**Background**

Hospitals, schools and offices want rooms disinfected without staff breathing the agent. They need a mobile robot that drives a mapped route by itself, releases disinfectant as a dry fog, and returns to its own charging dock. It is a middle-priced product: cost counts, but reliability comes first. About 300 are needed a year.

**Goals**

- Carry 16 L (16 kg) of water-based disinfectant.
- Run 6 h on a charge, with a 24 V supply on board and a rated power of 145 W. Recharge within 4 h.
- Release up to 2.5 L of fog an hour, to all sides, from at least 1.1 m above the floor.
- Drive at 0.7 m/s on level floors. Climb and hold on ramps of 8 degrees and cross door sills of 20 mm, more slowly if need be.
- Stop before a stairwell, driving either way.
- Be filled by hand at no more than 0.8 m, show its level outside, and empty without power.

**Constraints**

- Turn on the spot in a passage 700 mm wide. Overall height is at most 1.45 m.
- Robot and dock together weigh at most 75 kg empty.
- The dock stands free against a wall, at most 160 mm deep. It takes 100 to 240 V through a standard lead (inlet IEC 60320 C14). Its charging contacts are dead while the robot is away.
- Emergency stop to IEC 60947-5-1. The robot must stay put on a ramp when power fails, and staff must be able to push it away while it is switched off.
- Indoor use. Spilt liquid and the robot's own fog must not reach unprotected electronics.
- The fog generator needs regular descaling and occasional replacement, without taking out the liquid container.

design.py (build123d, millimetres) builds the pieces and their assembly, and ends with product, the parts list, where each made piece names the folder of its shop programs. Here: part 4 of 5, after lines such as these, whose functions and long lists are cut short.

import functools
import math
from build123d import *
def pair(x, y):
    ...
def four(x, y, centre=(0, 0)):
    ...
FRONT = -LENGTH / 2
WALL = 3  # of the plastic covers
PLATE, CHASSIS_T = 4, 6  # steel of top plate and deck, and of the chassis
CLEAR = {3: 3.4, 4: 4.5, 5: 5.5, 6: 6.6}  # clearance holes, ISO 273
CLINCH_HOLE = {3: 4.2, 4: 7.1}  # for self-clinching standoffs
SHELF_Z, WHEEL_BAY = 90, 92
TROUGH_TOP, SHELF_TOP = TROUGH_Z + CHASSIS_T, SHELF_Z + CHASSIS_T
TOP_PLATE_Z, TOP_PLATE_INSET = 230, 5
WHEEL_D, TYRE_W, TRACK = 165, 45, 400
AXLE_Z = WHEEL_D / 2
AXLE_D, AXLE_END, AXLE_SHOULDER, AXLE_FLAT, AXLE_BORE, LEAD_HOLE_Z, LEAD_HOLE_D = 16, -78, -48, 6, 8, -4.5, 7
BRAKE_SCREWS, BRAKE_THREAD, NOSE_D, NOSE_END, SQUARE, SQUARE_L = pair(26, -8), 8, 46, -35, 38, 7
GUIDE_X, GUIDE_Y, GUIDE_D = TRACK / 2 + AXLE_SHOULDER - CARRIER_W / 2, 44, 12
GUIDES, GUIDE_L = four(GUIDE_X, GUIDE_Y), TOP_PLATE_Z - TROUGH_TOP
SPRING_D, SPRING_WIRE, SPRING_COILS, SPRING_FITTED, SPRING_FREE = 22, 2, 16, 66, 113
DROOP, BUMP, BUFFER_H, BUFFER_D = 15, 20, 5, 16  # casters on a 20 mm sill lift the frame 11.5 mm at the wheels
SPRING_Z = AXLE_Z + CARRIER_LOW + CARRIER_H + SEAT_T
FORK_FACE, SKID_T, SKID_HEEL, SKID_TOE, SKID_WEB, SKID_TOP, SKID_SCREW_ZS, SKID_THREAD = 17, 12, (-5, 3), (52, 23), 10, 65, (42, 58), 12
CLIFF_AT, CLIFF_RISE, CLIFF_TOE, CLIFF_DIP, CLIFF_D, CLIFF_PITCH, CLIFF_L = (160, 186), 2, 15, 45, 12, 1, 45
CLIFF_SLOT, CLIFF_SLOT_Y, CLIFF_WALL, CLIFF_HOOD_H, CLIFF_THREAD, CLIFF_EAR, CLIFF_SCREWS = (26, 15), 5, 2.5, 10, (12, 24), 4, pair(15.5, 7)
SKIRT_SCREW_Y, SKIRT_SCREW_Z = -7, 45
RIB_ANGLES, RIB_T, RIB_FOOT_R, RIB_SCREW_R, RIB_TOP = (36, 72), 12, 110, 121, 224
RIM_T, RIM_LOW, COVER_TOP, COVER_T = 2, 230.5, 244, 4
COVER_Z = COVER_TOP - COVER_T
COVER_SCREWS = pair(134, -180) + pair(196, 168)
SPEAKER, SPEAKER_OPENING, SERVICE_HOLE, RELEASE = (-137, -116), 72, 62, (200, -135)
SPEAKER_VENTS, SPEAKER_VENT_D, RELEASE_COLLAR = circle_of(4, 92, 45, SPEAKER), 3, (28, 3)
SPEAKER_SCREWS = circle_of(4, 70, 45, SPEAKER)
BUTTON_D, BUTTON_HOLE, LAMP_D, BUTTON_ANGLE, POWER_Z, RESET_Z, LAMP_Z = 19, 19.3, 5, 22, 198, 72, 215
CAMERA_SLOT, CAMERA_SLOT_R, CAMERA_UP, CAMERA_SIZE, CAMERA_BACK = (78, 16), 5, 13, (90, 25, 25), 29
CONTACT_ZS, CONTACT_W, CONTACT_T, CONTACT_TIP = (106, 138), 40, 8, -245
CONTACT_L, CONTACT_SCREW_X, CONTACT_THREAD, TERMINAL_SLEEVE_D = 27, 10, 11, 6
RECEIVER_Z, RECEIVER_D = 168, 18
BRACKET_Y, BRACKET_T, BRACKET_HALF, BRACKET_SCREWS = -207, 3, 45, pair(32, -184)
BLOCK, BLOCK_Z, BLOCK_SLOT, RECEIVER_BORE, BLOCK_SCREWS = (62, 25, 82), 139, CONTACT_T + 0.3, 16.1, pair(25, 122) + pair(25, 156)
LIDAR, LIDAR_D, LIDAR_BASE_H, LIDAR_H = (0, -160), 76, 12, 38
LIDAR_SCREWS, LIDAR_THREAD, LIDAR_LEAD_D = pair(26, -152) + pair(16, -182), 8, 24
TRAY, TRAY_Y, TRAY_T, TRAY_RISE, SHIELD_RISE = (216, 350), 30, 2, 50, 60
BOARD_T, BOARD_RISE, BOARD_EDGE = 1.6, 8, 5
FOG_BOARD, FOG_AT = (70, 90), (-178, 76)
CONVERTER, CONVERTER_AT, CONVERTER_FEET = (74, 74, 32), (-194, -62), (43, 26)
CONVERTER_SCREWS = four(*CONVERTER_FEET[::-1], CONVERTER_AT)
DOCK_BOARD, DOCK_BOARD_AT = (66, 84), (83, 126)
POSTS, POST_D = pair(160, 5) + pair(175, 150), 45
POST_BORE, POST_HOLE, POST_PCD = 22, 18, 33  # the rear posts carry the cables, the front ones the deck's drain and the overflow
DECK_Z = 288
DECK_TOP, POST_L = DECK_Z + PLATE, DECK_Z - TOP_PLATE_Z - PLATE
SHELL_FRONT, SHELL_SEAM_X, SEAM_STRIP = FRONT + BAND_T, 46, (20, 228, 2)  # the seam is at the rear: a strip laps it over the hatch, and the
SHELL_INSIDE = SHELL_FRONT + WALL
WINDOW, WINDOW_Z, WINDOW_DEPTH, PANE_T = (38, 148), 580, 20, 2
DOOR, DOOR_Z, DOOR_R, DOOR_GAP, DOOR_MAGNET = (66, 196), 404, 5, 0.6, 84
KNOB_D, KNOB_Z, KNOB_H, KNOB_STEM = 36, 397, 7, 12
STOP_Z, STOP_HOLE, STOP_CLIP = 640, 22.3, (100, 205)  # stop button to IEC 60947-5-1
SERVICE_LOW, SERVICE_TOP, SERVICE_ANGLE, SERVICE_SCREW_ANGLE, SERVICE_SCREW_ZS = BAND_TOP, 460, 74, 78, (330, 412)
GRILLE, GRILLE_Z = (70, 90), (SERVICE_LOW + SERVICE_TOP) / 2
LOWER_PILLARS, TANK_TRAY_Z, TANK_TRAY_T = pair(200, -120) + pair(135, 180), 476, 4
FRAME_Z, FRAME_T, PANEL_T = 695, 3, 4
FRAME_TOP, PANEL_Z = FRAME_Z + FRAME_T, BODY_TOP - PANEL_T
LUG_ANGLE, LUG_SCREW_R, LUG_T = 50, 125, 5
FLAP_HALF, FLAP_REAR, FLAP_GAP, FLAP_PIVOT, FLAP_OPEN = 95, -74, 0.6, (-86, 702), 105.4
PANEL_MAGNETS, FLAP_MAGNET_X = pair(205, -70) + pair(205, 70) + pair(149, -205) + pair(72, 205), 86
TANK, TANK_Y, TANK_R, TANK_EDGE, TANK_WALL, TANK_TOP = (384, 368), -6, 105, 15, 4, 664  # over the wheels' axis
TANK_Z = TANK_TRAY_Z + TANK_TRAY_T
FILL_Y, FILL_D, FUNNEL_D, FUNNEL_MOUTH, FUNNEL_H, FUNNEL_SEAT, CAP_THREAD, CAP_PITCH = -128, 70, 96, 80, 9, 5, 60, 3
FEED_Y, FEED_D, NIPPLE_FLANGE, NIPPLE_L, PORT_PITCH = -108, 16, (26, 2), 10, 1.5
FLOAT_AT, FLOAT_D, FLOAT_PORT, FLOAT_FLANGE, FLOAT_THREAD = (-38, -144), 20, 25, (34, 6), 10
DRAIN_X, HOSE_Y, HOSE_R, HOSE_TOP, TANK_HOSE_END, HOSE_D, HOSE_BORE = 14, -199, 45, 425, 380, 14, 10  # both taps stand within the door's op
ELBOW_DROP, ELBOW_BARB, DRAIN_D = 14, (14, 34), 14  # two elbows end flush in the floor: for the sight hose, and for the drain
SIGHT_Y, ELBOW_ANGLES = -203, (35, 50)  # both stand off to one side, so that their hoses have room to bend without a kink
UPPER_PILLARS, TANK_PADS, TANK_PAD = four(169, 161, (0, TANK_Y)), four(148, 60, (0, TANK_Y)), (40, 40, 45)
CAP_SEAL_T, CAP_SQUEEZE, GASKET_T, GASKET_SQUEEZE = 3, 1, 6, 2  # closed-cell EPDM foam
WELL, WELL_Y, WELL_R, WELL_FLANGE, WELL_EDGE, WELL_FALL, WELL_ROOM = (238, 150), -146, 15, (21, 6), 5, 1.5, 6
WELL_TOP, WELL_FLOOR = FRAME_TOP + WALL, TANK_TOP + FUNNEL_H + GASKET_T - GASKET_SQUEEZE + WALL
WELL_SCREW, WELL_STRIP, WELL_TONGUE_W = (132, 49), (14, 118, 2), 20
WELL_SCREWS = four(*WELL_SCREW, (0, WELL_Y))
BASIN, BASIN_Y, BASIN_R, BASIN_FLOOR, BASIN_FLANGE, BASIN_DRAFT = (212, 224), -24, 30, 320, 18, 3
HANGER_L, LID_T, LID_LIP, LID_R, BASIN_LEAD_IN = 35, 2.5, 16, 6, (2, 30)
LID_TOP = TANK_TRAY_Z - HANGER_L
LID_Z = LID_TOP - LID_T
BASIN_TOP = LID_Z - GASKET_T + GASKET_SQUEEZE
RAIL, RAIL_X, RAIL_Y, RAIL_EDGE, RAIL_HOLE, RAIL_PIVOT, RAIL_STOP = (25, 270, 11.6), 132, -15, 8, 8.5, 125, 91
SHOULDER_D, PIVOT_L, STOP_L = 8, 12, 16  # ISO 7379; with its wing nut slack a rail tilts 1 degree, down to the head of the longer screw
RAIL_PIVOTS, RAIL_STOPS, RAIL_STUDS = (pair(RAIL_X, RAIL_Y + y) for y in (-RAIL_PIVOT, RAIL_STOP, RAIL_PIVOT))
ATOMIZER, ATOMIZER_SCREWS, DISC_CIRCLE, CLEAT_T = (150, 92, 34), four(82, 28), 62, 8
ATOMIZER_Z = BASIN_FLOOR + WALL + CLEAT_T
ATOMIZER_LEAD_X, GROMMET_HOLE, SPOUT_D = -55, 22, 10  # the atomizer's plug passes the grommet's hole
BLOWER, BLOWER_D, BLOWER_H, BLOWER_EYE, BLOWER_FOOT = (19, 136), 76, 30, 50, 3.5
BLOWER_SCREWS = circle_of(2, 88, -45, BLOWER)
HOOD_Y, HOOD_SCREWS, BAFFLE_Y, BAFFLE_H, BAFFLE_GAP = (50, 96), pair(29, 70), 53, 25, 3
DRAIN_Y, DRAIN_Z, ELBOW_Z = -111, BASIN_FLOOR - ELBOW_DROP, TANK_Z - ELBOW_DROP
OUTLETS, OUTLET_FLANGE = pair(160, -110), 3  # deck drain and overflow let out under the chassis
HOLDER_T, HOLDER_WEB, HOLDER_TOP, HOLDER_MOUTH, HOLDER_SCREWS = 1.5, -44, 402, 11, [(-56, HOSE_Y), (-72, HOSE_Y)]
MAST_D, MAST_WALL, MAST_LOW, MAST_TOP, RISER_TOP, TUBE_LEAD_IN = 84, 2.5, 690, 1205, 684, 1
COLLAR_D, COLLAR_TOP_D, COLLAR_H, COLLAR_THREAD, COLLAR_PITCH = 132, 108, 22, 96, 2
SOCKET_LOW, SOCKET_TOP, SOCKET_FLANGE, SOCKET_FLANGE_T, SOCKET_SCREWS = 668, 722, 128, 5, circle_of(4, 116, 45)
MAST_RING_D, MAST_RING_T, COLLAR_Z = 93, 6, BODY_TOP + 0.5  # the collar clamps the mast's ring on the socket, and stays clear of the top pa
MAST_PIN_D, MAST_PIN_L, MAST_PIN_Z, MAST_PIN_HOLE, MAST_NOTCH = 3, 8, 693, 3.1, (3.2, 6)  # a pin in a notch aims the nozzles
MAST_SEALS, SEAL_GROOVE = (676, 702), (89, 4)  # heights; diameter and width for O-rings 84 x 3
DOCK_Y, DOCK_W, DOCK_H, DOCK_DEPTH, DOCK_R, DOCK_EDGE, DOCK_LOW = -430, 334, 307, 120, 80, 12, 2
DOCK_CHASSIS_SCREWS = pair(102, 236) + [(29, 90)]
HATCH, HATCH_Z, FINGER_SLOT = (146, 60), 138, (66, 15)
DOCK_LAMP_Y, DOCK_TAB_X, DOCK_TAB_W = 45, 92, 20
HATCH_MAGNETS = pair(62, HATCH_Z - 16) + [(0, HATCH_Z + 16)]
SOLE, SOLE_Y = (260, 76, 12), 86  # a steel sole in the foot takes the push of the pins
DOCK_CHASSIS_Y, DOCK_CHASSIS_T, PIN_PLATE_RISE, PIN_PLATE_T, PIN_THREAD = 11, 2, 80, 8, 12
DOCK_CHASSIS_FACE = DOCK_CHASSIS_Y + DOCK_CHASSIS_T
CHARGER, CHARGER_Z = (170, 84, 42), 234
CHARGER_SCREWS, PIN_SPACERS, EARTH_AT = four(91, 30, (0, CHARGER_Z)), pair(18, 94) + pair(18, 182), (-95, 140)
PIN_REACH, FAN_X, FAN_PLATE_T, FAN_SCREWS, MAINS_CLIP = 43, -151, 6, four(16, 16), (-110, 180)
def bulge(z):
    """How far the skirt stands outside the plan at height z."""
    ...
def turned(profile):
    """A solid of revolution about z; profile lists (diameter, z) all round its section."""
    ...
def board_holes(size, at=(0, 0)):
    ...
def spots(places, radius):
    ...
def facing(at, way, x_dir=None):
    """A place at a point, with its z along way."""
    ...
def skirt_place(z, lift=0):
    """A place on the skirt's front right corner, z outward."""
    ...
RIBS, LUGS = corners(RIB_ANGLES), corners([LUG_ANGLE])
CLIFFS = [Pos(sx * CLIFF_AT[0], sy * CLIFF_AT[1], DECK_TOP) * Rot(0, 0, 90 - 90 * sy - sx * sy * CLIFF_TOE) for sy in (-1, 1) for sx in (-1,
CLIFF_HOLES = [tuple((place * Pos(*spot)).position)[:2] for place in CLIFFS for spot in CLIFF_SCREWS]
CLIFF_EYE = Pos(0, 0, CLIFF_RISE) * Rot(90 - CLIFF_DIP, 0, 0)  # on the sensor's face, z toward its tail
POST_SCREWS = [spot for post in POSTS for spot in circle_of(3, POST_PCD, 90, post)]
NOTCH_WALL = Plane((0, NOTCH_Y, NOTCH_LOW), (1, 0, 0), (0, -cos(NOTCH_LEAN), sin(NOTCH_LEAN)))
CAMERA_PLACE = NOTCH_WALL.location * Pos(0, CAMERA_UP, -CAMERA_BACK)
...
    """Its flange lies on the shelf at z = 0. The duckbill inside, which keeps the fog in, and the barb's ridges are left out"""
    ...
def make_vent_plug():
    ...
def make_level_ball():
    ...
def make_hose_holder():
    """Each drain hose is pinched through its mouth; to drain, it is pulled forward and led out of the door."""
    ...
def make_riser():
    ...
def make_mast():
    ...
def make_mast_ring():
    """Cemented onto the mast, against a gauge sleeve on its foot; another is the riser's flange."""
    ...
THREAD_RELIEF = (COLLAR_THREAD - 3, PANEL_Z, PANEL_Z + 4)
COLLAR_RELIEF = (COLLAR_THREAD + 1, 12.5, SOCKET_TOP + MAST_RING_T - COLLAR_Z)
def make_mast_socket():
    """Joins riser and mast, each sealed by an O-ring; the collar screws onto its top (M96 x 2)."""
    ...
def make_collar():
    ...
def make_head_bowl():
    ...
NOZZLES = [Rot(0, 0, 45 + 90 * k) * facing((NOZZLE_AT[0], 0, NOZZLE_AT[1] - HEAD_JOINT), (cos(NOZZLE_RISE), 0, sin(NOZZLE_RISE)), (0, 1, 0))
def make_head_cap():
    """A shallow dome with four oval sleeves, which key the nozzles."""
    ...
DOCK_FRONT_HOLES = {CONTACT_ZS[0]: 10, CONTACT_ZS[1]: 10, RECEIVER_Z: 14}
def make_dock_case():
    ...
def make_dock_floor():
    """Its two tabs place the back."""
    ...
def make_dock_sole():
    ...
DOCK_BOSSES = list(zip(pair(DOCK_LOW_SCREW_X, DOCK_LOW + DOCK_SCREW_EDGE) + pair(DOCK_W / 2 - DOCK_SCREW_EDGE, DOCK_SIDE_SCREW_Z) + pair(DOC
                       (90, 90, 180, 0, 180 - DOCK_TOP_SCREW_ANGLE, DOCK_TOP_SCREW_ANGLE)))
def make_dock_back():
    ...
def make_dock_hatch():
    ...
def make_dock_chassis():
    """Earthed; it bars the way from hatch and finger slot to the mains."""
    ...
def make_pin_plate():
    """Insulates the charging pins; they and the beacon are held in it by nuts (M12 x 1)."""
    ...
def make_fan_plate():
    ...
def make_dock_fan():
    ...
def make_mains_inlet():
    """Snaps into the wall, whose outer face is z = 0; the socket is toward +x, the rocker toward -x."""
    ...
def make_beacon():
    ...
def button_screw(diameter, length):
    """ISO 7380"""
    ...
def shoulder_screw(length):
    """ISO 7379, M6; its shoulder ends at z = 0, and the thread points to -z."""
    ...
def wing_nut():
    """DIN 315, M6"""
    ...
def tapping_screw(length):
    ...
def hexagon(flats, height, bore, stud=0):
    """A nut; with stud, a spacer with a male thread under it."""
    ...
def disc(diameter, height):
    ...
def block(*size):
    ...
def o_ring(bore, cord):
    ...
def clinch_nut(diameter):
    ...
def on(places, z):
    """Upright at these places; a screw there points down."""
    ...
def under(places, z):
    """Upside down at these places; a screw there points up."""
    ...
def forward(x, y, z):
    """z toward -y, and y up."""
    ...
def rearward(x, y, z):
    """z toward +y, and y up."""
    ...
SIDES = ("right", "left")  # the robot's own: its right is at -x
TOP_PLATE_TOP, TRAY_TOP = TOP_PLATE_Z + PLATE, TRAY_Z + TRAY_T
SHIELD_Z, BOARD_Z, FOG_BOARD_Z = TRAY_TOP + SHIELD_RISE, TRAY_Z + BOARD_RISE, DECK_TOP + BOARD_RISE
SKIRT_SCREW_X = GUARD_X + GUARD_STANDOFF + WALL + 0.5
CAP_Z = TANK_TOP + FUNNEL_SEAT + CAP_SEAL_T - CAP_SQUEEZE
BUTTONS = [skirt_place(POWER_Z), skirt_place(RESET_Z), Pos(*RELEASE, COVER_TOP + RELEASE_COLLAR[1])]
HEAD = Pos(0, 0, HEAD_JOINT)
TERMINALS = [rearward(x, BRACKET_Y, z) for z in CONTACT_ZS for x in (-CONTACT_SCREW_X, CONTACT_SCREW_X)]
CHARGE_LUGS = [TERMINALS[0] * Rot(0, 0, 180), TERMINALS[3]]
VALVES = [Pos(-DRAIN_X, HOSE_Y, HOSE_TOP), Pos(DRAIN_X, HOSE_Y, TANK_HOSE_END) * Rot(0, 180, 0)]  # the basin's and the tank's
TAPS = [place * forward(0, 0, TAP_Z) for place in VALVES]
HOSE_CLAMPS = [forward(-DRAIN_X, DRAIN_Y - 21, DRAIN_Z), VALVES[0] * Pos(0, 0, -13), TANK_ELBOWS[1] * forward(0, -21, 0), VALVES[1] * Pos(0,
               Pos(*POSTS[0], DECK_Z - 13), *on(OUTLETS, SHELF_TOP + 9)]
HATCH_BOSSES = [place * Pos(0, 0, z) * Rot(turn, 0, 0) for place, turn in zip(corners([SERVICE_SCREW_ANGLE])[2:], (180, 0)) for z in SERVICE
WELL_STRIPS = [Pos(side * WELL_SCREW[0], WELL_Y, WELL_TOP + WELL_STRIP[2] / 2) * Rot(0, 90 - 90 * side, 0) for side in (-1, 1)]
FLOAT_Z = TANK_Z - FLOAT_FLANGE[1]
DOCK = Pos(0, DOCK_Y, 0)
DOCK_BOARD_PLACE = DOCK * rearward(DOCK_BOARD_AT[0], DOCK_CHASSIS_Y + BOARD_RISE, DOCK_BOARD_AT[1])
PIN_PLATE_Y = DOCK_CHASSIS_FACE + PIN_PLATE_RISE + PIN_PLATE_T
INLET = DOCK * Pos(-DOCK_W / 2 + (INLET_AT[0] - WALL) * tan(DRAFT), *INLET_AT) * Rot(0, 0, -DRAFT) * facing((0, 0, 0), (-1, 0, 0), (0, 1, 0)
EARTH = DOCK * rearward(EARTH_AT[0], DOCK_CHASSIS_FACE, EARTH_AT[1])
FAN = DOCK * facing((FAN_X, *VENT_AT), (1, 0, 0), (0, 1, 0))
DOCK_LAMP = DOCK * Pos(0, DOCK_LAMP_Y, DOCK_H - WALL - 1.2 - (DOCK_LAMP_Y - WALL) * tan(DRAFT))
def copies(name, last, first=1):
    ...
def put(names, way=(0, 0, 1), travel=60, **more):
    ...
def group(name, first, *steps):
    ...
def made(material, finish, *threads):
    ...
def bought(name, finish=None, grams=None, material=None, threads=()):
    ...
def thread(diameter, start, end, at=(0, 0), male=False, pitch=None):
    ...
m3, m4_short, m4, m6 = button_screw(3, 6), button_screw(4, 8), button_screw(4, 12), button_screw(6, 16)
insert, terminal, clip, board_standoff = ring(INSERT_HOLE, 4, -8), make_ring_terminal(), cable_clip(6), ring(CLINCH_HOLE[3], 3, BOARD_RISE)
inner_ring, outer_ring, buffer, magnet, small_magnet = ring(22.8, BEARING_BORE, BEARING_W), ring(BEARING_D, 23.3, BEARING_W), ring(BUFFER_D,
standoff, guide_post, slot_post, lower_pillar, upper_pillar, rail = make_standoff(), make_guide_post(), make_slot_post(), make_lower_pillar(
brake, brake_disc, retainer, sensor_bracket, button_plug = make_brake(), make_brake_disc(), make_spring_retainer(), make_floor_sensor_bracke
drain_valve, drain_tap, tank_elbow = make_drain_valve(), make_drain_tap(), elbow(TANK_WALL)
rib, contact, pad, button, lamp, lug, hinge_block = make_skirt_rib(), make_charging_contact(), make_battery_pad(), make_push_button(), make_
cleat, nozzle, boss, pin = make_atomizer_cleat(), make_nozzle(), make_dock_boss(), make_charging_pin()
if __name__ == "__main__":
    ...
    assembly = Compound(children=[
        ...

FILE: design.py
        *[p * m4_short for p in on(BRACKET_SCREWS, SHELF_TOP + BRACKET_T)],  # Bracket screw
        Pos(0, 0, 0) * make_contact_block(),  # Contact block-1
        *[rearward(x, BRACKET_Y, z) * insert for x, z in BLOCK_SCREWS],  # Block insert
        *[rearward(x, BRACKET_Y + BRACKET_T, z) * m4_short for x, z in BLOCK_SCREWS],  # Block screw
        *[Pos(0, CONTACT_TIP + CONTACT_L, z) * contact for z in CONTACT_ZS],  # Charging contact
        *[p * ring(TERMINAL_SLEEVE_D, 4.2, CONTACT_TIP + CONTACT_L - BRACKET_Y) for p in TERMINALS],  # Terminal sleeve
        *[p * terminal for p in CHARGE_LUGS],  # Charge lug
        *[p * Pos(0, 0, lug_t) * button_screw(4, 20) for p, lug_t in zip(TERMINALS, (0.8, 0, 0, 0.8))],  # Terminal screw
        forward(0, BRACKET_Y, RECEIVER_Z) * disc(16, BLOCK[1]),  # Docking receiver-1
        CAMERA_PLACE * make_depth_camera(),  # Depth camera-1
        *[CAMERA_PLACE * p * button_screw(3, 8) for p in under(pair(22.5, 0), -BRACKET_T)],  # Camera screw
        Pos(*LIDAR, TOP_PLATE_TOP) * make_lidar_spacer(),  # Lidar spacer-1
        Pos(*LIDAR, COVER_TOP) * make_lidar_base(),  # Lidar base-1
        Pos(*LIDAR, COVER_TOP) * make_lidar_head(),  # Lidar head-1
        *[p * button_screw(3, 20) for p in under(LIDAR_SCREWS, TOP_PLATE_Z)],  # Lidar screw
        Pos(*SPEAKER, TOP_PLATE_Z) * make_loudspeaker(),  # Loudspeaker-1
        *[p * m3 for p in under(SPEAKER_SCREWS, TOP_PLATE_Z - 2)],  # Speaker screw
        Pos(0, 0, 0) * make_front_skirt(),  # Front skirt-1
        Rot(0, 0, 180) * make_rear_skirt(),  # Rear skirt-1
        *[p * forward(0, 0, SHELF_TOP) * rib for p in RIBS],  # Skirt rib
        *[p * insert for p in under(spots(RIBS, RIB_SCREW_R), SHELF_TOP)],  # Rib insert
        *[p * m4 for p in under(spots(RIBS, RIB_SCREW_R), SHELF_Z)],  # Rib screw
        *[facing((side * SKIRT_SCREW_X, SKIRT_SCREW_Y, SKIRT_SCREW_Z), (side, 0, 0)) * button_screw(3, 8) for side in (-1, 1)],  # Skirt screw
        forward(0, FRONT + WALL - bulge(RECEIVER_Z), RECEIVER_Z) * make_receiver_window(),  # Receiver window-1
        BUTTONS[0] * button,  # Power button-1
        BUTTONS[1] * button,  # Reset button-1
        skirt_place(LAMP_Z, -WALL - 1.1) * lamp,  # Status lamp-1
        skirt_place(LAMP_Z, -WALL - 1.1) * make_lamp_plug(),  # Lamp plug-1
        *[p * ring(CLINCH_HOLE[4], 4, COVER_Z - TOP_PLATE_Z) for p in on(COVER_SCREWS, TOP_PLATE_Z)],  # Cover standoff
        Pos(0, 0, COVER_Z) * make_base_cover(),  # Base cover-1
        Pos(0, 0, 0) * make_base_rim(),  # Base rim-1
        Pos(0, 0, 0) * make_camera_bezel(),  # Camera bezel-1
        NOTCH_WALL.location * Pos(0, CAMERA_UP, -BEZEL_WALL) * make_camera_window(),  # Camera window-1
        Pos(*RELEASE, COVER_TOP) * ring(RELEASE_COLLAR[0], BUTTON_HOLE, RELEASE_COLLAR[1]),  # Release collar-1
        BUTTONS[2] * button,  # Release button-1
        *[p * button_plug for p in BUTTONS],  # Button plug
        *[p * hexagon(22, 3, BUTTON_D) for p in (skirt_place(POWER_Z, -WALL - 3.47), skirt_place(RESET_Z, -WALL - 3.47), Pos(*RELEASE, COVER_Z - 3))],  # Button nut
        Pos(0, 0, COVER_Z) * grommet(SERVICE_HOLE, 0, COVER_T),  # Service plug-1
        *[p * m4 for p in on(COVER_SCREWS, COVER_TOP)],  # Cover screw
        *[p * slot_post for p in on(POSTS, TOP_PLATE_TOP)],  # Slot post
        *[p * m6 for p in under(POST_SCREWS, TOP_PLATE_Z) + on(POST_SCREWS, DECK_TOP)],  # Post screw
        Pos(0, 0, DECK_Z) * make_deck(),  # Deck-1
        *[p * grommet(POST_HOLE, 12, PLATE) for p in under(POSTS[2:], TOP_PLATE_TOP)],  # Post grommet
        *[p * make_standpipe() for p in on(POSTS[2:], DECK_TOP)],  # Standpipe
        under([LIDAR], TOP_PLATE_TOP)[0] * grommet(POST_HOLE, 12, PLATE),  # Lidar grommet-1
        *[p * grommet(POST_HOLE, HOSE_D, PLATE) for p in under(POSTS[:2], TOP_PLATE_TOP) + on(POSTS[1:2], DECK_Z)],  # Hose grommet
        Pos(*POSTS[0], DECK_TOP) * make_deck_drain(),  # Deck drain-1
        Pos(0, 0, 0) * make_deck_hose(),  # Deck hose-1
        *[p * sensor_bracket for p in CLIFFS],  # Floor sensor bracket
        *[p * m4_short for p in on(CLIFF_HOLES, DECK_TOP + CLIFF_EAR)],  # Floor sensor screw
        *[p * CLIFF_EYE * disc(CLIFF_D, CLIFF_L) for p in CLIFFS],  # Floor sensor
        *[p * CLIFF_EYE * Pos(0, 0, CLIFF_THREAD[1]) * hexagon(18, 6, CLIFF_D) for p in CLIFFS],  # Floor sensor nut
        *[p * lower_pillar for p in on(LOWER_PILLARS, DECK_TOP)],  # Lower pillar
        *[p * upper_pillar for p in on(UPPER_PILLARS, TANK_Z)],  # Upper pillar
        *[p * m6 for p in under(LOWER_PILLARS, DECK_Z) + on(LOWER_PILLARS, TANK_Z) + under(UPPER_PILLARS, TANK_TRAY_Z) + on(UPPER_PILLARS, FRAME_TOP)],  # Pillar screw
        *[p * ring(CLINCH_HOLE[3], 3, PLATE + BOARD_RISE) for p in on(board_holes(FOG_BOARD, FOG_AT), DECK_Z)],  # Deck standoff
        Pos(*FOG_AT, FOG_BOARD_Z) * make_fog_board(),  # Fog board-1
        *[p * m3 for p in on(board_holes(FOG_BOARD, FOG_AT), FOG_BOARD_Z + BOARD_T)],  # Fog board screw
        Pos(*CONVERTER_AT, DECK_TOP) * Rot(0, 0, 90) * cased_unit(CONVERTER, four(*CONVERTER_FEET), CLEAR[4], 8),  # Fog converter-1
        *[p * button_screw(4, 6) for p in on(CONVERTER_SCREWS, DECK_TOP + 2)],  # Converter screw
        Pos(0, 0, BASIN_TOP) * make_basin(),  # Basin-1
        *[p * cleat for p in on(pair(ATOMIZER_SCREWS[1][0], 0), BASIN_FLOOR + WALL)],  # Atomizer cleat
        Pos(0, 0, ATOMIZER_Z) * make_atomizer(),  # Atomizer-1
        *[p * tapping_screw(9.5) for p in on(ATOMIZER_SCREWS, ATOMIZER_Z + 2)],  # Atomizer screw
        Pos(0, 0, BASIN_TOP) * make_basin_gasket(),  # Basin gasket-1
        Pos(0, 0, LID_Z) * make_basin_lid(),  # Basin lid-1
        forward(0, BAFFLE_Y, BASIN_TOP) * make_baffle(),  # Baffle-1
        Pos(0, 0, LID_Z) * make_riser(),  # Riser-1
        *[p * disc(6, 15) for p in under(RAIL_PIVOTS + RAIL_STOPS, TANK_Z)],  # Hanger stud
        *[p * hexagon(10, HANGER_L, 6) for p in on(RAIL_PIVOTS + RAIL_STOPS, LID_TOP)],  # Lid hanger
        *[Pos(side * RAIL_X, RAIL_Y, LID_Z) * Rot(0, 0, 90 - 90 * side) * rail for side in (-1, 1)],  # Basin rail
        *[p * shoulder_screw(PIVOT_L) for p in under(RAIL_PIVOTS, LID_Z)],  # Front rail screw
        *[p * shoulder_screw(STOP_L) for p in under(RAIL_STOPS, LID_Z)],  # Rear rail screw
        *[p * disc(6, 30) for p in under(RAIL_STUDS, LID_TOP)],  # Rail stud
        *[p * Rot(0, 0, 90) * wing_nut() for p in under(RAIL_STUDS, LID_Z - RAIL[2])],  # Wing nut
        Pos(0, FEED_Y, LID_Z) * grommet(FEED_D, SPOUT_D - 1, LID_T),  # Feed grommet-1
        ATOMIZER_LEAD * Pos(0, 0, -WALL) * grommet(GROMMET_HOLE + 1.5, 4.5, WALL),  # Lead grommet-1
        Pos(*BLOWER, LID_TOP) * make_blower(),  # Blower-1
        Pos(0, 0, LID_TOP) * make_air_hood(),  # Air hood-1
        *[p * m3 for p in on(BLOWER_SCREWS + HOOD_SCREWS, LID_TOP + BLOWER_FOOT)],  # Blower screw
        Pos(-DRAIN_X, DRAIN_Y, DRAIN_Z) * elbow(WALL),  # Drain elbow-1
        Pos(0, 0, 0) * make_drain_hose(),  # Drain hose-1
        *[p * ring(HOSE_D + 1.2, HOSE_D - 0.4, 6) for p in HOSE_CLAMPS],  # Hose clamp
        *[p * drain_valve for p in VALVES],  # Drain valve
        *[p * drain_tap for p in TAPS],  # Drain tap
        OVERFLOW * make_overflow_barb(),  # Overflow barb-1
        Pos(0, 0, 0) * make_overflow_hose(),  # Overflow hose-1
        OVERFLOW * Pos(0, 0, 11) * make_spring_clip(),  # Overflow clip-1
        *[p * make_overflow_outlet() for p in on(OUTLETS, SHELF_TOP)],  # Overflow outlet
        Pos(0, 0, 0) * make_hose_holder(),  # Hose holder-1
        *[p * button_screw(4, 6) for p in on(HOLDER_SCREWS, DECK_TOP + HOLDER_T)],  # Holder screw
        Pos(0, 0, TANK_TRAY_Z) * make_tank_tray(),  # Tank tray-1
        Pos(0, 0, TANK_Z) * make_tank(),  # Tank-1
        Pos(0, FEED_Y, TANK_Z) * Rot(0, 0, 180) * make_feed_valve(),  # Feed valve-1
        Pos(0, FEED_Y, TANK_Z) * make_feed_nipple(),  # Feed nipple-1
        *[p * hexagon(22, 5, FEED_D) for p in under(OUTLETS, SHELF_Z)],  # Valve nut
        Pos(*FLOAT_AT, TANK_Z) * make_float_socket(),  # Float socket-1
        Pos(*FLOAT_AT, FLOAT_Z) * make_float_switch(),  # Float switch-1
        *[p * tank_elbow for p in TANK_ELBOWS],  # Tank elbow
        Pos(0, 0, 0) * make_tank_hose(),  # Tank hose-1
        Pos(0, 0, 0) * make_sight_hose(),  # Sight hose-1
        TANK_ELBOWS[0] * Pos(0, -ELBOW_BARB[1] - 3.2, -0.85) * make_level_ball(),  # Level ball-1
        Pos(0, SIGHT_Y, FRAME_TOP) * make_vent_plug(),  # Vent plug-1
        Pos(0, FILL_Y, TANK_TOP) * make_filler_funnel(),  # Filler funnel-1
        Pos(0, FILL_Y, CAP_Z) * make_fill_cap(),  # Fill cap-1
        Pos(0, FILL_Y, CAP_Z) * ring(CAP_SEAL_D, CAP_SEAL_BORE, -CAP_SEAL_T),  # Cap seal-1
        Pos(0, FILL_Y, TANK_TOP + FUNNEL_H) * ring(FUNNEL_D, FUNNEL_MOUTH, GASKET_T),  # Well seal-1
        Pos(0, 0, WELL_TOP) * make_filler_well(),  # Filler well-1
        Pos(0, SIGHT_Y, well_floor((0, SIGHT_Y)) - WALL) * grommet(POST_HOLE, HOSE_D, WALL),  # Well grommet-1
        *[p * make_well_strip() for p in WELL_STRIPS],  # Well strip
        *[p * m4 for p in on(WELL_SCREWS, WELL_TOP + WELL_STRIP[2])],  # Well screw
        Pos(0, 0, 0) * make_shell(),  # Shell-1
        forward(SHELL_SEAM_X, -SHELL_INSIDE, (SERVICE_TOP + FRAME_Z) / 2) * make_seam_strip(),  # Seam strip-1
        Pos(0, 0, 0) * make_band(),  # Band-1
        *[p * Pos(0, 0, FRAME_TOP) * lug for p in LUGS],  # Shell lug
        *[p * m4 for p in on(spots(LUGS, LUG_SCREW_R), FRAME_TOP + LUG_T)],  # Lug screw
        forward(0, SHELL_INSIDE, WINDOW_Z) * make_window_bezel(),  # Window bezel-1
        forward(0, SHELL_FRONT + WINDOW_DEPTH + PANE_T, WINDOW_Z) * make_level_pane(),  # Level pane-1
        forward(0, SHELL_INSIDE, DOOR_Z) * make_door_frame(),  # Door frame-1
        forward(0, SHELL_INSIDE, DOOR_Z) * make_drain_door(),  # Drain door-1
        forward(0, SHELL_FRONT, KNOB_Z) * make_door_knob(),  # Door knob-1
        *[forward(0, SHELL_INSIDE + y, DOOR_Z + z) * disc(8, 3) for y in (3, 6) for z in (-DOOR_MAGNET, DOOR_MAGNET)],  # Door magnet
        Pos(0, 0, 0) * make_service_hatch(),  # Service hatch-1
        *[p * make_hatch_boss() for p in HATCH_BOSSES],  # Hatch boss
        *[p * Pos(0, 0, -WALL - 0.1) * insert for p in SERVICE_SCREWS],  # Hatch insert
        *[p * m4 for p in SERVICE_SCREWS],  # Hatch screw
        rearward(0, -SHELL_FRONT, GRILLE_Z) * make_inlet_grille(),  # Inlet grille-1
        rearward(0, -SHELL_FRONT, STOP_Z) * make_stop_button(),  # Stop button-1
        forward(0, -SHELL_INSIDE, STOP_Z) * hexagon(27, 5, 22),  # Stop button nut-1
        Pos(0, 0, FRAME_Z) * make_top_frame(),  # Top frame-1
        *[p * block(*TANK_PAD) for p in on(TANK_PADS, FRAME_Z - TANK_PAD[2])],  # Tank pad
        *[p * clinch_nut(4) for p in under(SOCKET_SCREWS + spots(LUGS, LUG_SCREW_R) + WELL_SCREWS, FRAME_Z)],  # Frame nut
        facing((*STOP_CLIP, FRAME_Z), (0, 0, -1), (0, 1, 0)) * cable_clip(4),  # Stop lead clip-1
        Pos(0, 0, 0) * make_mast_socket(),  # Mast socket-1
        *[p * m4 for p in on(SOCKET_SCREWS, FRAME_TOP + SOCKET_FLANGE_T)],  # Socket screw
        *[Pos(0, 0, z) * o_ring(MAST_D, 3) for z in MAST_SEALS],  # Mast seal
        Pos(0, 0, PANEL_Z) * make_top_panel(),  # Top panel-1
        Pos(0, 0, PANEL_Z) * make_fill_flap(),  # Fill flap-1
        *[p * magnet for p in on(PANEL_MAGNETS, FRAME_TOP)],  # Panel magnet
        *[p * disc(8, 3) for p in under(pair(FLAP_MAGNET_X, WELL_Y - WELL_SCREW[1]), PANEL_Z)],  # Flap magnet
        *[Pos(side * (FLAP_HALF + x), *FLAP_PIVOT) * hinge_block for x in (-HINGE_BLOCK[0] / 2, HINGE_BLOCK[0] / 2 + FLAP_GAP) for side in (-1, 1)],  # Hinge block
        *[facing((side * (FLAP_HALF - 16), *FLAP_PIVOT), (side, 0, 0)) * disc(3, 32) for side in (-1, 1)],  # Hinge pin
        Pos(0, 0, COLLAR_Z) * make_collar(),  # Collar-1
        *[Pos(0, 0, z) * make_mast_ring() for z in (SOCKET_TOP, LID_TOP)],  # Mast ring
        facing((MAST_D / 2 - MAST_WALL, 0, MAST_PIN_Z), (1, 0, 0)) * disc(MAST_PIN_D, MAST_PIN_L),  # Mast pin-1
        Pos(0, 0, MAST_LOW) * make_mast(),  # Mast-1
        Pos(0, 0, MAST_TOP) * make_head_bowl(),  # Head bowl-1
        HEAD * make_head_cap(),  # Head cap-1
        *[HEAD * p * nozzle for p in NOZZLES],  # Nozzle

        DOCK * make_dock_case(),  # Dock case-1
        DOCK * Pos(0, WALL, DOCK_LOW) * make_dock_floor(),  # Dock floor-1
        DOCK * Pos(0, SOLE_Y, DOCK_LOW + WALL) * make_dock_sole(),  # Dock sole-1
        *[DOCK * p * turned([(0, -DOCK_LOW), (17, -DOCK_LOW), (20, 0), (0, 0)]) for p in on(pair(DOCK_TAB_X, 10) + pair(138, 114), DOCK_LOW)],  # Dock foot
        *[DOCK * Pos(x, WALL, z) * Rot(0, -angle, 0) * boss for (x, z), angle in DOCK_BOSSES],  # Dock boss
        DOCK * forward(0, WALL, 0) * make_dock_back(),  # Dock back-1
        *[DOCK * forward(x, 0, z) * tapping_screw(16) for (x, z), _ in DOCK_BOSSES],  # Back screw
        DOCK * forward(0, WALL, HATCH_Z) * make_dock_hatch(),  # Dock hatch-1
        *[DOCK * rearward(x, WALL, z) * small_magnet for x, z in HATCH_MAGNETS],  # Hatch magnet
        DOCK * forward(0, DOCK_CHASSIS_FACE, 0) * make_dock_chassis(),  # Dock chassis-1
        *[DOCK * forward(x, DOCK_CHASSIS_FACE, z) * ring(CLINCH_HOLE[3], 3, DOCK_CHASSIS_FACE - WALL) for x, z in DOCK_CHASSIS_SCREWS],  # Chassis standoff
        *[DOCK * forward(x, 0, z) * button_screw(3, 8) for x, z in DOCK_CHASSIS_SCREWS],  # Chassis screw
        *[DOCK * forward(x, DOCK_CHASSIS_Y, z) * clinch_nut(3) for x, z in CHARGER_SCREWS],  # Charger nut
        *[DOCK * forward(x, DOCK_CHASSIS_Y, z) * clinch_nut(4) for x, z in PIN_SPACERS + [EARTH_AT]],  # Dock chassis nut
        DOCK * rearward(0, DOCK_CHASSIS_FACE, CHARGER_Z) * cased_unit(CHARGER, moved(CHARGER_SCREWS, (0, CHARGER_Z)), CLEAR[3]),  # Charger-1
        *[DOCK * rearward(x, DOCK_CHASSIS_FACE + 2, z) * m3 for x, z in CHARGER_SCREWS],  # Charger screw
        EARTH * ring(8, 4.3, 0.5),  # Earth lock washer-1
        EARTH * Pos(0, 0, 0.5) * terminal,  # Earth lug-1
        EARTH * Pos(0, 0, 1.3) * button_screw(4, 6),  # Earth screw-1
        *[DOCK_BOARD_PLACE * p * board_standoff for p in on(board_holes(DOCK_BOARD), -BOARD_RISE)],  # Dock board standoff
        DOCK_BOARD_PLACE * make_dock_board(),  # Dock board-1
        *[DOCK_BOARD_PLACE * p * m3 for p in on(board_holes(DOCK_BOARD), BOARD_T)],  # Dock board screw
        *[DOCK * rearward(x, DOCK_CHASSIS_FACE, z) * hexagon(7, PIN_PLATE_RISE, 4, 6) for x, z in PIN_SPACERS],  # Pin spacer
        DOCK * forward(0, PIN_PLATE_Y, 0) * make_pin_plate(),  # Pin plate-1
        *[DOCK * rearward(x, PIN_PLATE_Y, z) * button_screw(4, 16) for x, z in PIN_SPACERS],  # Pin plate screw
        *[DOCK * rearward(0, PIN_PLATE_Y, z) * pin for z in CONTACT_ZS],  # Charging pin
        DOCK * rearward(0, PIN_PLATE_Y, RECEIVER_Z) * make_beacon(),  # Beacon-1
        *[DOCK * forward(0, PIN_PLATE_Y - PIN_PLATE_T, z) * hexagon(18, 6, PIN_THREAD) for z in DOCK_FRONT_HOLES],  # Pin nut
        INLET * make_mains_inlet(),  # Mains inlet-1
        FAN * make_fan_plate(),  # Fan plate-1
        FAN * Pos(0, 0, FAN_PLATE_T) * make_dock_fan(),  # Dock fan-1
        *[FAN * p * tapping_screw(16) for p in on(FAN_SCREWS, FAN_PLATE_T + 10)],  # Fan screw
        DOCK_LAMP * lamp,  # Dock lamp-1
    ])

    WHITE, STEEL, BLACK = "#f4f4f4 plastic", "mild steel S235", "black plastic"
    MOTOR, CASTER, SCANNER = "frameless outer-rotor brushless hub motor 24 V 100 W, 101 x 20", "twin-wheel swivel caster 65 mm, 40 kg, with two M4 inserts for a foot guard", "360 degree laser scanner 5 V 2 W, with motor and encoder"
    BRAKE = "spring-applied brake 24 V 19 W, 8 N m, 94 x 19"
    pieces = {
        "Chassis": made(STEEL, "dark grey paint"), "Top plate": made(STEEL, "black paint"), "Deck": made(STEEL, "black paint"),
        "Standoff": made("free-cutting steel 11SMnPb30", "zinc steel"), "Guide post": made("hardened shaft steel", "steel"),
        "Slot post": made("aluminium 6061-T6", "#141414 paint"), "Wheel guard": made(STEEL, "zinc steel"),
        "Carrier": made("aluminium 6061-T6", "aluminium"), "Axle clamp": made(STEEL, "zinc steel"),
        "Caster skid": made("acetal (POM)", BLACK), "Lidar spacer": made("acetal (POM)", BLACK),
        "Floor sensor bracket": made("PA12", BLACK, thread(CLIFF_D, 0, 0, pitch=CLIFF_PITCH) | {end: list((CLIFF_EYE * Pos(0, 0, z)).position) for end, z in zip(("from", "to"), CLIFF_THREAD)}),
        "Spring seat": made("acetal (POM)", BLACK), "Spring sleeve": made("acetal (POM)", BLACK), "Wheel spring": made("spring steel", "spring steel"),
        "Axle": made("steel C45", "blackened steel"), "Hub": made("aluminium 6061-T6", "#141414 paint"), "Hub cover": made("aluminium 6061-T6", "#141414 paint"),
        "Battery pad": made("foam", "black foam"), "Battery strap": made(STEEL, "zinc steel"), "Board tray": made("aluminium 5052-H32", "aluminium"), "Drip shield": made("PC", "clear"),
        "Power board": made("FR4", "green"), "Motion board": made("FR4", "green"), "Fog board": made("FR4", "green"), "Dock board": made("FR4", "green"),
        "Front bracket": made(STEEL, "zinc steel"), "Contact block": made("ABS V0", BLACK), "Charging contact": made("brass C360", "nickel"),
        "Front skirt": made("ABS", WHITE), "Rear skirt": made("ABS", WHITE), "Skirt rib": made("ABS", WHITE), "Receiver window": made("acrylic", "#0c0c0c plastic"),
        "Base cover": made("ABS", "#4a4b4d plastic"), "Base rim": made("ABS", "#b4b5b7 plastic"), "Camera bezel": made("PA12", "#d8d8d8 paint"), "Camera window": made("acrylic", "#0c0c0c plastic"),
        "Lower pillar": made("aluminium 6061-T6", "aluminium"), "Upper pillar": made("aluminium 6061-T6", "aluminium"), "Basin rail": made("aluminium 6061-T6", "aluminium"), "Standpipe": made("PVC", "grey plastic"),
        "Basin": made("PP", "#e4e6e0 plastic"), "Atomizer cleat": made("PP", "#e4e6e0 plastic"), "Basin gasket": made("foam", "black foam"), "Basin lid": made("stainless steel 316", "stainless steel"),
        "Baffle": made("PP", "#e4e6e0 plastic"), "Riser": made("PVC", WHITE), "Air hood": made("PA12", "grey plastic"), "Hose holder": made("stainless steel 304", "stainless steel"),
        "Tank tray": made("aluminium 5052-H32", "dark grey paint"), "Tank": made("HDPE", "#dfe9ec plastic"), "Seam strip": made("ABS", WHITE),
        "Filler funnel": made("HDPE", "#dfe9ec plastic", thread(CAP_THREAD, FUNNEL_SEAT, FUNNEL_LOW, pitch=CAP_PITCH)),
        "Fill cap": made("PP", "#3a7fb5 plastic", thread(CAP_THREAD, CAP_LOW, CAP_RELIEF[1], male=True, pitch=CAP_PITCH)),
        "Filler well": made("PP", "#e4e6e0 plastic"), "Well strip": made("stainless steel 430", "stainless steel"), "Service hatch": made("ABS", WHITE), "Hatch boss": made("ABS", WHITE),
        "Shell": made("ABS", WHITE), "Band": made("ABS", "#c6c7c9 plastic"), "Shell lug": made("ABS", WHITE), "Window bezel": made("PA12", "#9a9b9d paint"), "Level pane": made("acrylic", "#45aec9 clear"),
        "Door frame": made("ABS", "grey plastic"), "Drain door": made("ABS", WHITE), "Door knob": made("ABS", WHITE), "Inlet grille": made("PA12", "#f4f4f4 paint"),
        "Top frame": made(STEEL, "dark grey paint"), "Mast socket": made("PVC", WHITE, thread(COLLAR_THREAD, SOCKET_TOP, THREAD_RELIEF[2], male=True, pitch=COLLAR_PITCH)),
        "Top panel": made("ABS", "#a5a6a8 plastic"), "Fill flap": made("ABS", "#a5a6a8 plastic"), "Hinge block": made("ABS", "grey plastic"),
        "Collar": made("ABS", WHITE, thread(COLLAR_THREAD, 0, COLLAR_RELIEF[1], pitch=COLLAR_PITCH)),
        "Mast": made("PVC", WHITE), "Mast ring": made("PVC", WHITE), "Head bowl": made("ABS", WHITE), "Head cap": made("PA12", "#f4f4f4 paint"), "Nozzle": made("ABS", WHITE),
        "Dock case": made("ABS V0", WHITE), "Dock floor": made("ABS V0", WHITE), "Dock boss": made("ABS V0", WHITE), "Dock back": made("ABS V0", WHITE), "Dock hatch": made("ABS V0", WHITE),
        "Dock chassis": made("galvanised steel DX51D", "zinc steel"), "Pin plate": made("acetal (POM)", BLACK), "Fan plate": made("ABS V0", BLACK), "Dock sole": made(STEEL, "zinc steel"),
    }
    for name, piece in pieces.items():
        piece["folder"] = name.lower().replace(" ", "_")
    # Screws into metal get medium thread lock; those that pass through plastic or go into an insert have a nylon patch instead; the casters have lock nuts
    standard = {
        "ISO7380 M6x16": ("Frame screw", "Post screw", "Pillar screw"), "ISO7380 M6x20": ("Clamp screw",), "ISO7380 M5x20": ("Caster screw",), "ISO7380 M4x6": ("Holder screw", "Earth screw", "Converter screw"),
        "ISO7380 M5x35": ("Brake screw",), "ISO7380 M3x20": ("Lidar screw",), "ISO4017 M4x8": ("Shield screw",), "STUD M6x15": ("Hanger stud",), "DIN6799 9": ("Spring retainer",),
        "ISO7380 M4x8": ("Guard screw", "Strap screw", "Driver screw", "Computer screw", "Floor sensor screw", "Bracket screw", "Block screw"),
        "ISO7380 M4x12": ("Hub screw", "Rib screw", "Cover screw", "Hatch screw", "Socket screw", "Lug screw"), "ISO7380 M4x16": ("Pin plate screw",), "ISO7380 M4x20": ("Terminal screw", "Skid screw"),
        "ISO7380 M3x6": ("Board screw", "Speaker screw", "Fog board screw", "Charger screw", "Dock board screw"), "ISO7380 M3x8": ("Camera screw", "Skirt screw", "Chassis screw"),
        "TAPPING 2.9x16": ("Back screw", "Fan screw"), "ISO7040 M5": ("Caster nut",), "ISO4035 M12x1": ("Pin nut", "Floor sensor nut"), "CLINCH M3": ("Charger nut",),
        "STANDOFF M3x8": ("Board standoff", "Dock board standoff"), "STANDOFF M3x10": ("Chassis standoff",), "STANDOFF M3x12": ("Guard standoff", "Deck standoff"), "STANDOFF M4x10": ("Cover standoff",),
        "CLINCH M4": ("Tray nut", "Frame nut", "Dock chassis nut"), "INSERT M4x8": ("Block insert", "Rib insert", "Hatch insert"), "BEARING 6003": ("Bearing inner ring", "Bearing outer ring"), "ISO2338 3x32": ("Hinge pin",),
        "MAGNET 12x8": ("Panel magnet",), "MAGNET 6x8": ("Hatch magnet",), "MAGNET 8x3": ("Door magnet", "Flap magnet"), "FOOT 20x2": ("Dock foot",), "LED 5": ("Status lamp", "Dock lamp"),
    }
    pieces |= {name: bought(size) for size, names in standard.items() for name in names}
    # What the disinfectant wets
    pieces |= {name: bought(size, "stainless steel", material="stainless steel 316")
               for name, size in (("Atomizer screw", "TAPPING 2.9x9.5"), ("Blower screw", "ISO7380 M3x6"), ("Well screw", "ISO7380 M4x12"), ("Wing nut", "DIN315 M6"), ("Mast pin", "ISO2338 3x8"))}
    pieces |= {name: bought(f"shoulder screw ISO 7379, 8 x {length}, M6", "stainless steel", material="stainless steel 304", threads=[thread(6, 0, -11, male=True)])
               for name, length in (("Front rail screw", PIVOT_L), ("Rear rail screw", STOP_L))}
    pieces |= {name: bought(f"flat gasket of closed-cell EPDM foam {size}", "black foam", material="foam") for name, size in (("Cap seal", "67 x 54 x 3"), ("Well seal", "96 x 80 x 6"))}
    pieces |= {name: {**bought("silicone hose 10 x 14", "#d9e4e6 rubber", material="silicone"), "tube": HOSE_D} for name in ("Drain hose", "Tank hose", "Overflow hose", "Deck hose")}
    pieces |= {name: bought(f"hexagon spacer M4 x {length}, male and female", "nickel", material="brass", threads=[thread(4, 0, -stud, male=True), thread(4, length, length - 12)])
               for name, length, stud in (("Tray spacer", TRAY_RISE, 6), ("Shield spacer", SHIELD_RISE, 8), ("Pin spacer", PIN_PLATE_RISE, 6))}
    pieces |= {
        "Caster plate": bought(CASTER, "blackened steel", 140, "steel"),
        "Caster fork": bought(CASTER, "#101010 plastic", 90, "PA6-GF30",
                              [{**thread(4, 0, 0), "from": [0, FORK_FACE, z - SHELF_Z], "to": [0, FORK_FACE - SKID_THREAD, z - SHELF_Z]} for z in SKID_SCREW_ZS]),
        "Caster wheel": bought(CASTER, "#101010 plastic", 170, "PA6"),
        "Guide bush": bought("sealed linear ball bush LM12UU, 12 x 21 x 30", "steel", 42, "steel"), "Guide washer": bought("hardened washer 6.4 x 16 x 2.5", "zinc steel", material="steel"),
        "Droop buffer": bought("rubber buffer ring 26 x 12 x 5", "black rubber", material="rubber NR"), "Bump buffer": bought("rubber buffer ring 16 x 12 x 5", "black rubber", material="rubber NR"),
        "Stator key": bought("parallel key DIN 6885 A 5 x 5 x 10", "steel", material="steel C45"),
        "Motor stator": bought(MOTOR, "copper", 880, "electrical steel"), "Motor rotor": bought(MOTOR, "nickel", 250, "steel"),
        "Brake": bought(BRAKE, "zinc steel", 700, "steel", [thread(5, AXLE_SHOULDER, AXLE_SHOULDER + BRAKE_THREAD, spot[::-1]) for spot in BRAKE_SCREWS]), "Brake disc": bought(BRAKE, "#4a4038 plastic", 15, "phenolic laminate"),
        "Encoder board": bought("magnetic ring encoder, 1024 lines, with three Hall outputs: read head", "green plastic", 8, "FR4"),
        "Encoder ring": bought("magnetic ring encoder, 1024 lines: pole ring 44 x 56 x 3", BLACK, 12, "ferrite"),
        "Lip seal": bought("shaft seal 17 x 30 x 5", "black rubber", material="rubber NBR"), "Tyre": bought("solid rubber tyre 165 x 45", "#101010 rubber", 380, "rubber NR"),
        "Battery": bought("lithium-ion battery 24 V 15 Ah, 7S6P, with protection board and thermistor", "#2a63c4 plastic", 2600),
        "Motor driver": bought("two-channel servo driver for hub motors, 24 V, 2 x 15 A, CAN, with two high-side brake outputs and a stop input", "#202020 paint", 420, "aluminium"),
        "Computer": bought("fanless navigation computer 12 V 15 W, with Wi-Fi", "#303438 paint", 620, "aluminium"),
        "Shelf grommet": bought("rubber grommet 18 x 12 for 6 mm plate", "black rubber", material="rubber EPDM"), "Service plug": bought("rubber blanking plug 62", "#101010 rubber", material="rubber EPDM"),
        "Post grommet": bought("rubber grommet 18 x 12", "black rubber", material="rubber EPDM"), "Hose grommet": bought("rubber grommet 18 x 14", "black rubber", material="rubber EPDM"),
        "Lidar grommet": bought("rubber grommet 18 x 12", "black rubber", material="rubber EPDM"), "Lead bush": bought("nylon cable bush 7 x 6 x 7", "white plastic", material="PA6"),
        "Floor sensor": bought("laser time-of-flight distance sensor 5 V, class 1, beam of 4 degrees, IP67, M12 x 1, switching output", BLACK, 15, threads=[thread(CLIFF_D, 0, CLIFF_L, male=True, pitch=CLIFF_PITCH)]),
        "Fog converter": bought("potted buck-boost converter, 18 to 36 V in, 24 V 6 A out, IP67", "aluminium", 290, "aluminium"),
        "Button plug": bought("keyed two-pole plug for 19 mm push buttons", BLACK, 1, "PA6"), "Lamp plug": bought("keyed two-pole plug, 2.54 mm", BLACK, 0.2, "PA6"),
        "Release collar": bought("spacer ring 28 x 19.3 x 3", BLACK, material="PA6"),
        "Well grommet": bought("rubber grommet 18 x 14 for 3 mm sheet", "black rubber", material="rubber EPDM"), "Lead grommet": bought("slit sealing grommet 22 x 4.5", "black rubber", material="rubber EPDM"),
        "Feed grommet": bought("rubber grommet 16 x 9", "black rubber", material="rubber EPDM"),
        "Mast seal": bought("ORING 84x3", "black rubber", material="rubber EPDM"), "Rail stud": bought("STUD M6x30", "stainless steel", material="stainless steel 420"),
        "Lid hanger": bought(f"hexagon spacer M6 x {HANGER_L}, tapped through", "nickel", material="brass", threads=[thread(6, 0, HANGER_L)]),
        "Docking receiver": bought("infrared docking receiver 5 V, 16 mm barrel", BLACK, 8),
        "Depth camera": bought("depth camera, USB, 5 V 2 W", "#303438 paint", 75, "aluminium", [thread(3, 0, 6, spot) for spot in pair(22.5, 0)]),
        "Lidar base": bought(SCANNER, "#101010 plastic", 130, "PC", [thread(3, 0, LIDAR_THREAD, spot) for spot in moved(LIDAR_SCREWS, LIDAR)]), "Lidar head": bought(SCANNER, "#101010 plastic", 60, "PC"),
        "Loudspeaker": bought("loudspeaker 4 ohm 5 W", "#101010 plastic", 110),
        **{name: bought(f"{kind} push button 19 mm, 30 V 3 A", WHITE, 14, threads=[thread(BUTTON_D, 0, -18, male=True, pitch=1)])
           for name, kind in (("Power button", "latching"), ("Reset button", "momentary"), ("Release button", "latching"))},
        "Button nut": bought("panel nut M19 x 1", "nickel", 3, "brass", [thread(BUTTON_D, 0, 3, pitch=1)]),
        "Stop button": bought("emergency stop button 22 mm, latching, normally closed, 30 V 6 A", "#c81e1e plastic", 55, threads=[thread(22, 0, -14, male=True, pitch=1)]),
        "Stop button nut": bought("panel nut M22 x 1", BLACK, 4, "PA6", [thread(22, 0, 5, pitch=1)]),
        "Atomizer": bought("six-disc ultrasonic atomizer 24 V 100 W, 1.7 MHz, IP67, with power control, level probe and dry-run cut-out", "stainless steel", 1150, "stainless steel 316"),
        "Blower": bought("centrifugal blower 24 V 6 W, 75 x 30", BLACK, 85, "PBT-GF30"),
        "Feed valve": bought("solenoid valve 24 V 5 W, normally closed, for gravity feed, 3 mm seat, with union nut M16 x 1.5, strainer and EPDM gasket", "white plastic", 95, "PP",
                             [thread(FEED_D, UNION_TOP, -NIPPLE_L, pitch=PORT_PITCH)]),
        "Feed nipple": bought("weld-in nipple M16 x 1.5, HDPE", "#dfe9ec plastic", material="HDPE", threads=[thread(FEED_D, -NIPPLE_L, -NIPPLE_FLANGE[1], male=True, pitch=PORT_PITCH)]),
        "Valve nut": bought("lock nut M16 x 1.5", "white plastic", 2, "PP", [thread(FEED_D, 0, 5, pitch=PORT_PITCH)]),
        "Float switch": bought("float switch 30 V 0.5 A for fitting from outside, M20 x 1.5, with EPDM gasket", "white plastic", 18, "PP", [thread(FLOAT_D, 0, FLOAT_THREAD, male=True, pitch=PORT_PITCH)]),
        "Float socket": bought("weld-in boss M20 x 1.5, HDPE", "#dfe9ec plastic", material="HDPE", threads=[thread(FLOAT_D, -FLOAT_FLANGE[1], TANK_WALL, pitch=PORT_PITCH)]),
        "Deck drain": bought("flush drain with 10 mm barb", "stainless steel", material="stainless steel 316"),
        "Overflow clip": {**bought("spring band hose clip 14", "stainless steel", material="stainless spring steel 301"), "flexible": True},
        "Drain elbow": bought("weld-in elbow with 10 mm barb", "#e4e6e0 plastic", material="PP"), "Tank elbow": bought("weld-in elbow with 10 mm barb, HDPE", "#dfe9ec plastic", material="HDPE"),
        "Overflow barb": bought("weld-in nipple with 10 mm barb", "#e4e6e0 plastic", material="PP"),
        "Overflow outlet": bought("bulkhead outlet M16 x 1.5 with 10 mm barb and EPDM duckbill, opening at 10 mbar", "white plastic", 5, "PP", [thread(FEED_D, 0, -14, male=True, pitch=PORT_PITCH)]),
        "Sight hose": {**bought("clear TPU hose 10 x 14", "clear", material="TPU"), "tube": HOSE_D}, "Level ball": {**bought("float ball 8 mm", "#c81e1e plastic", material="PP"), "rattles": True},
        "Vent plug": bought("vented stopper for 10 mm hose", "white plastic", material="PP"),
        "Hose clamp": bought("ear hose clip 14", "stainless steel", material="stainless steel 304"),
        "Drain valve": bought("plug valve with 10 mm barb", "white plastic", 12, "PP"), "Drain tap": bought("plug valve with 10 mm barb", "#3a7fb5 plastic", 4, "PP"),
        "Strap pad": bought("self-adhesive EPDM foam tape 14 x 3, 40 long", "black foam", material="foam"), "Tank pad": bought("self-adhesive EPDM foam block 40 x 40 x 45", "black foam", 8, "foam"),
        "Cable clip": bought("self-adhesive cable post with tie, for 6 mm", "white plastic", 2, "PA6"), "Stop lead clip": bought("self-adhesive cable post with tie, for 4 mm", "white plastic", 2, "PA6"),
        "Terminal sleeve": bought("spacer sleeve 6 x 4.2 x 11", "nickel", material="brass"), "Charge lug": bought("crimp ring terminal M4, 1.5 mm2", "brass", material="brass"),
        "Earth lug": bought("crimp ring terminal M4, 1.5 mm2", "brass", material="brass"), "Earth lock washer": bought("serrated lock washer DIN 6798 A 4.3", "zinc steel", material="steel"),
        "Charger": bought("enclosed battery charger, 100 to 240 V, 29.4 V 5 A", "aluminium", 720, "aluminium"),
        "Charging pin": bought("sprung charging pin 10 A, 8 mm stroke, M12 x 1", "brass", 35, "brass", [thread(12, 0, -18, male=True, pitch=1)]),
        "Beacon": bought("infrared docking beacon 12 V, M12 x 1", "#101010 plastic", 8, threads=[thread(12, 0, -14, male=True, pitch=1)]),
        "Mains inlet": bought("snap-in mains inlet IEC 60320 C14 with switch and 4 A fuse, 250 V", "#6a6b6d plastic", 32, "PA6 V0"), "Dock fan": bought("fan 12 V 1 W, 40 x 10", BLACK, 14, "PBT-GF30"),
    }

    def each(first, second, how):
        """Joins two lists of copies one to one, or all of the first to a single copy."""
        return [[a, b, how] for a, b in zip(first, [second] * len(first) if isinstance(second, str) else second)]

    bodies, joints, drives, joins, springs, stops = {"frame": []}, [], [], [], [], []
    wheel_steps = []
    for k, side in enumerate(SIDES, 1):
        out, x, posts = (2 * k - 3, 0, 0), (2 * k - 3) * TRACK / 2, (k, k + 2)
        back, inner, outer = (-out[0], 0, 0), 2 * k - 1, 2 * k
        hub_screws, clamp_screws, bushes = copies("Hub screw", 6 * k, 6 * k - 5), copies("Clamp screw", 4 * k, 4 * k - 3), [f"Guide bush-{n + upper}" for upper in (0, 4) for n in posts]
        brake_screws, (cover_bearing, hub_bearing) = copies("Brake screw", outer, inner), ([f"Bearing inner ring-{n}", f"Bearing outer ring-{n}"] for n in (inner, outer))
        bodies[f"{side} carrier"] = [f"{name}-{k}" for name in ("Carrier", "Axle clamp", "Axle", "Lead bush", "Stator key", "Motor stator", "Encoder board", "Brake")] + copies("Bearing inner ring", outer, inner) + clamp_screws + brake_screws + bushes
        bodies[f"{side} carrier"] += [f"Spring seat-{n}" for n in posts]
        bodies[f"{side} wheel"] = [f"{name}-{k}" for name in ("Hub", "Hub cover", "Tyre", "Motor rotor", "Encoder ring", "Lip seal", "Brake disc")] + copies("Bearing outer ring", outer, inner) + hub_screws
        joints += [{"name": f"{side} suspension", "type": "slide", "on": "frame", "moves": f"{side} carrier", "at": [out[0] * GUIDE_X, 0, AXLE_Z], "axis": [0, 0, 1], "range": [-DROOP, BUMP], "holds_by": "load"},
                   {"name": f"{side} wheel", "type": "hinge", "on": f"{side} carrier", "moves": f"{side} wheel", "at": [x, 0, AXLE_Z], "axis": [1, 0, 0]}]
        drives.append({"joint": f"{side} wheel", "by": [f"Motor stator-{k}", f"Motor rotor-{k}"], "rated": 5.5, "peak": 14, "speed": 560, "brake": True})
        stops += [{"joint": f"{side} suspension", "at": -DROOP, "between": [f"Carrier-{k}", f"Droop buffer-{k}"]}, {"joint": f"{side} suspension", "at": BUMP, "between": [f"Spring seat-{k}", f"Bump buffer-{k}"]}]
        springs += [{"copy": f"Wheel spring-{n}", "from": [f"{side} carrier", [*GUIDES[n - 1], SPRING_Z]], "to": ["frame", [*GUIDES[n - 1], SPRING_Z + SPRING_FITTED]]} for n in posts]
        joins += each(bushes, f"Carrier-{k}", "glue") + [[f"Motor stator-{k}", f"Axle-{k}", "press"], [f"Lead bush-{k}", f"Axle-{k}", "glue"]]
        joins += each([f"Bearing outer ring-{inner}", f"Lip seal-{k}"], f"Hub cover-{k}", "press") + [[f"Bearing outer ring-{outer}", f"Hub-{k}", "press"]]
        joins += each([f"Tyre-{k}", f"Motor rotor-{k}"], f"Hub-{k}", "glue") + [[f"Encoder ring-{k}", f"Hub cover-{k}", "glue"], [f"Encoder board-{k}", f"Motor stator-{k}", "glue"]]
        # Each bearing is pressed home by its outer ring. A screw jig holds axle and hub in line while the magnets draw them together
        # The ball bushes are set in retaining compound, on two pins of the jig that reams the posts' holes
        wheel_steps += [
            group(f"{side} hub", f"Hub-{k}", put(hub_bearing, back), put(f"Tyre-{k}", back), put(f"Motor rotor-{k}", back)),
            group(f"{side} hub cover", f"Hub cover-{k}", put(cover_bearing, out, 20), put(f"Lip seal-{k}", back, 20), put(f"Encoder ring-{k}", out, 20)),
            group(f"{side} wheel", f"Axle-{k}", put([f"Stator key-{k}", f"Lead bush-{k}"], travel=20), put(f"Motor stator-{k}", out), put(f"Encoder board-{k}", back, 80),
                  put(f"@{side} hub", out, 70), put(f"@{side} hub cover", back, 80), put(hub_screws, back, 70)),
            group(f"{side} drive", f"Carrier-{k}", put(bushes[:2], (0, 0, -1)), put(bushes[2:]), put([f"Brake-{k}", f"Brake disc-{k}"], out, 20), put(f"@{side} wheel", out, 70), put(brake_screws, back),
                  put(f"Axle clamp-{k}"), put(clamp_screws)),
            put(f"@{side} drive", travel=250)]
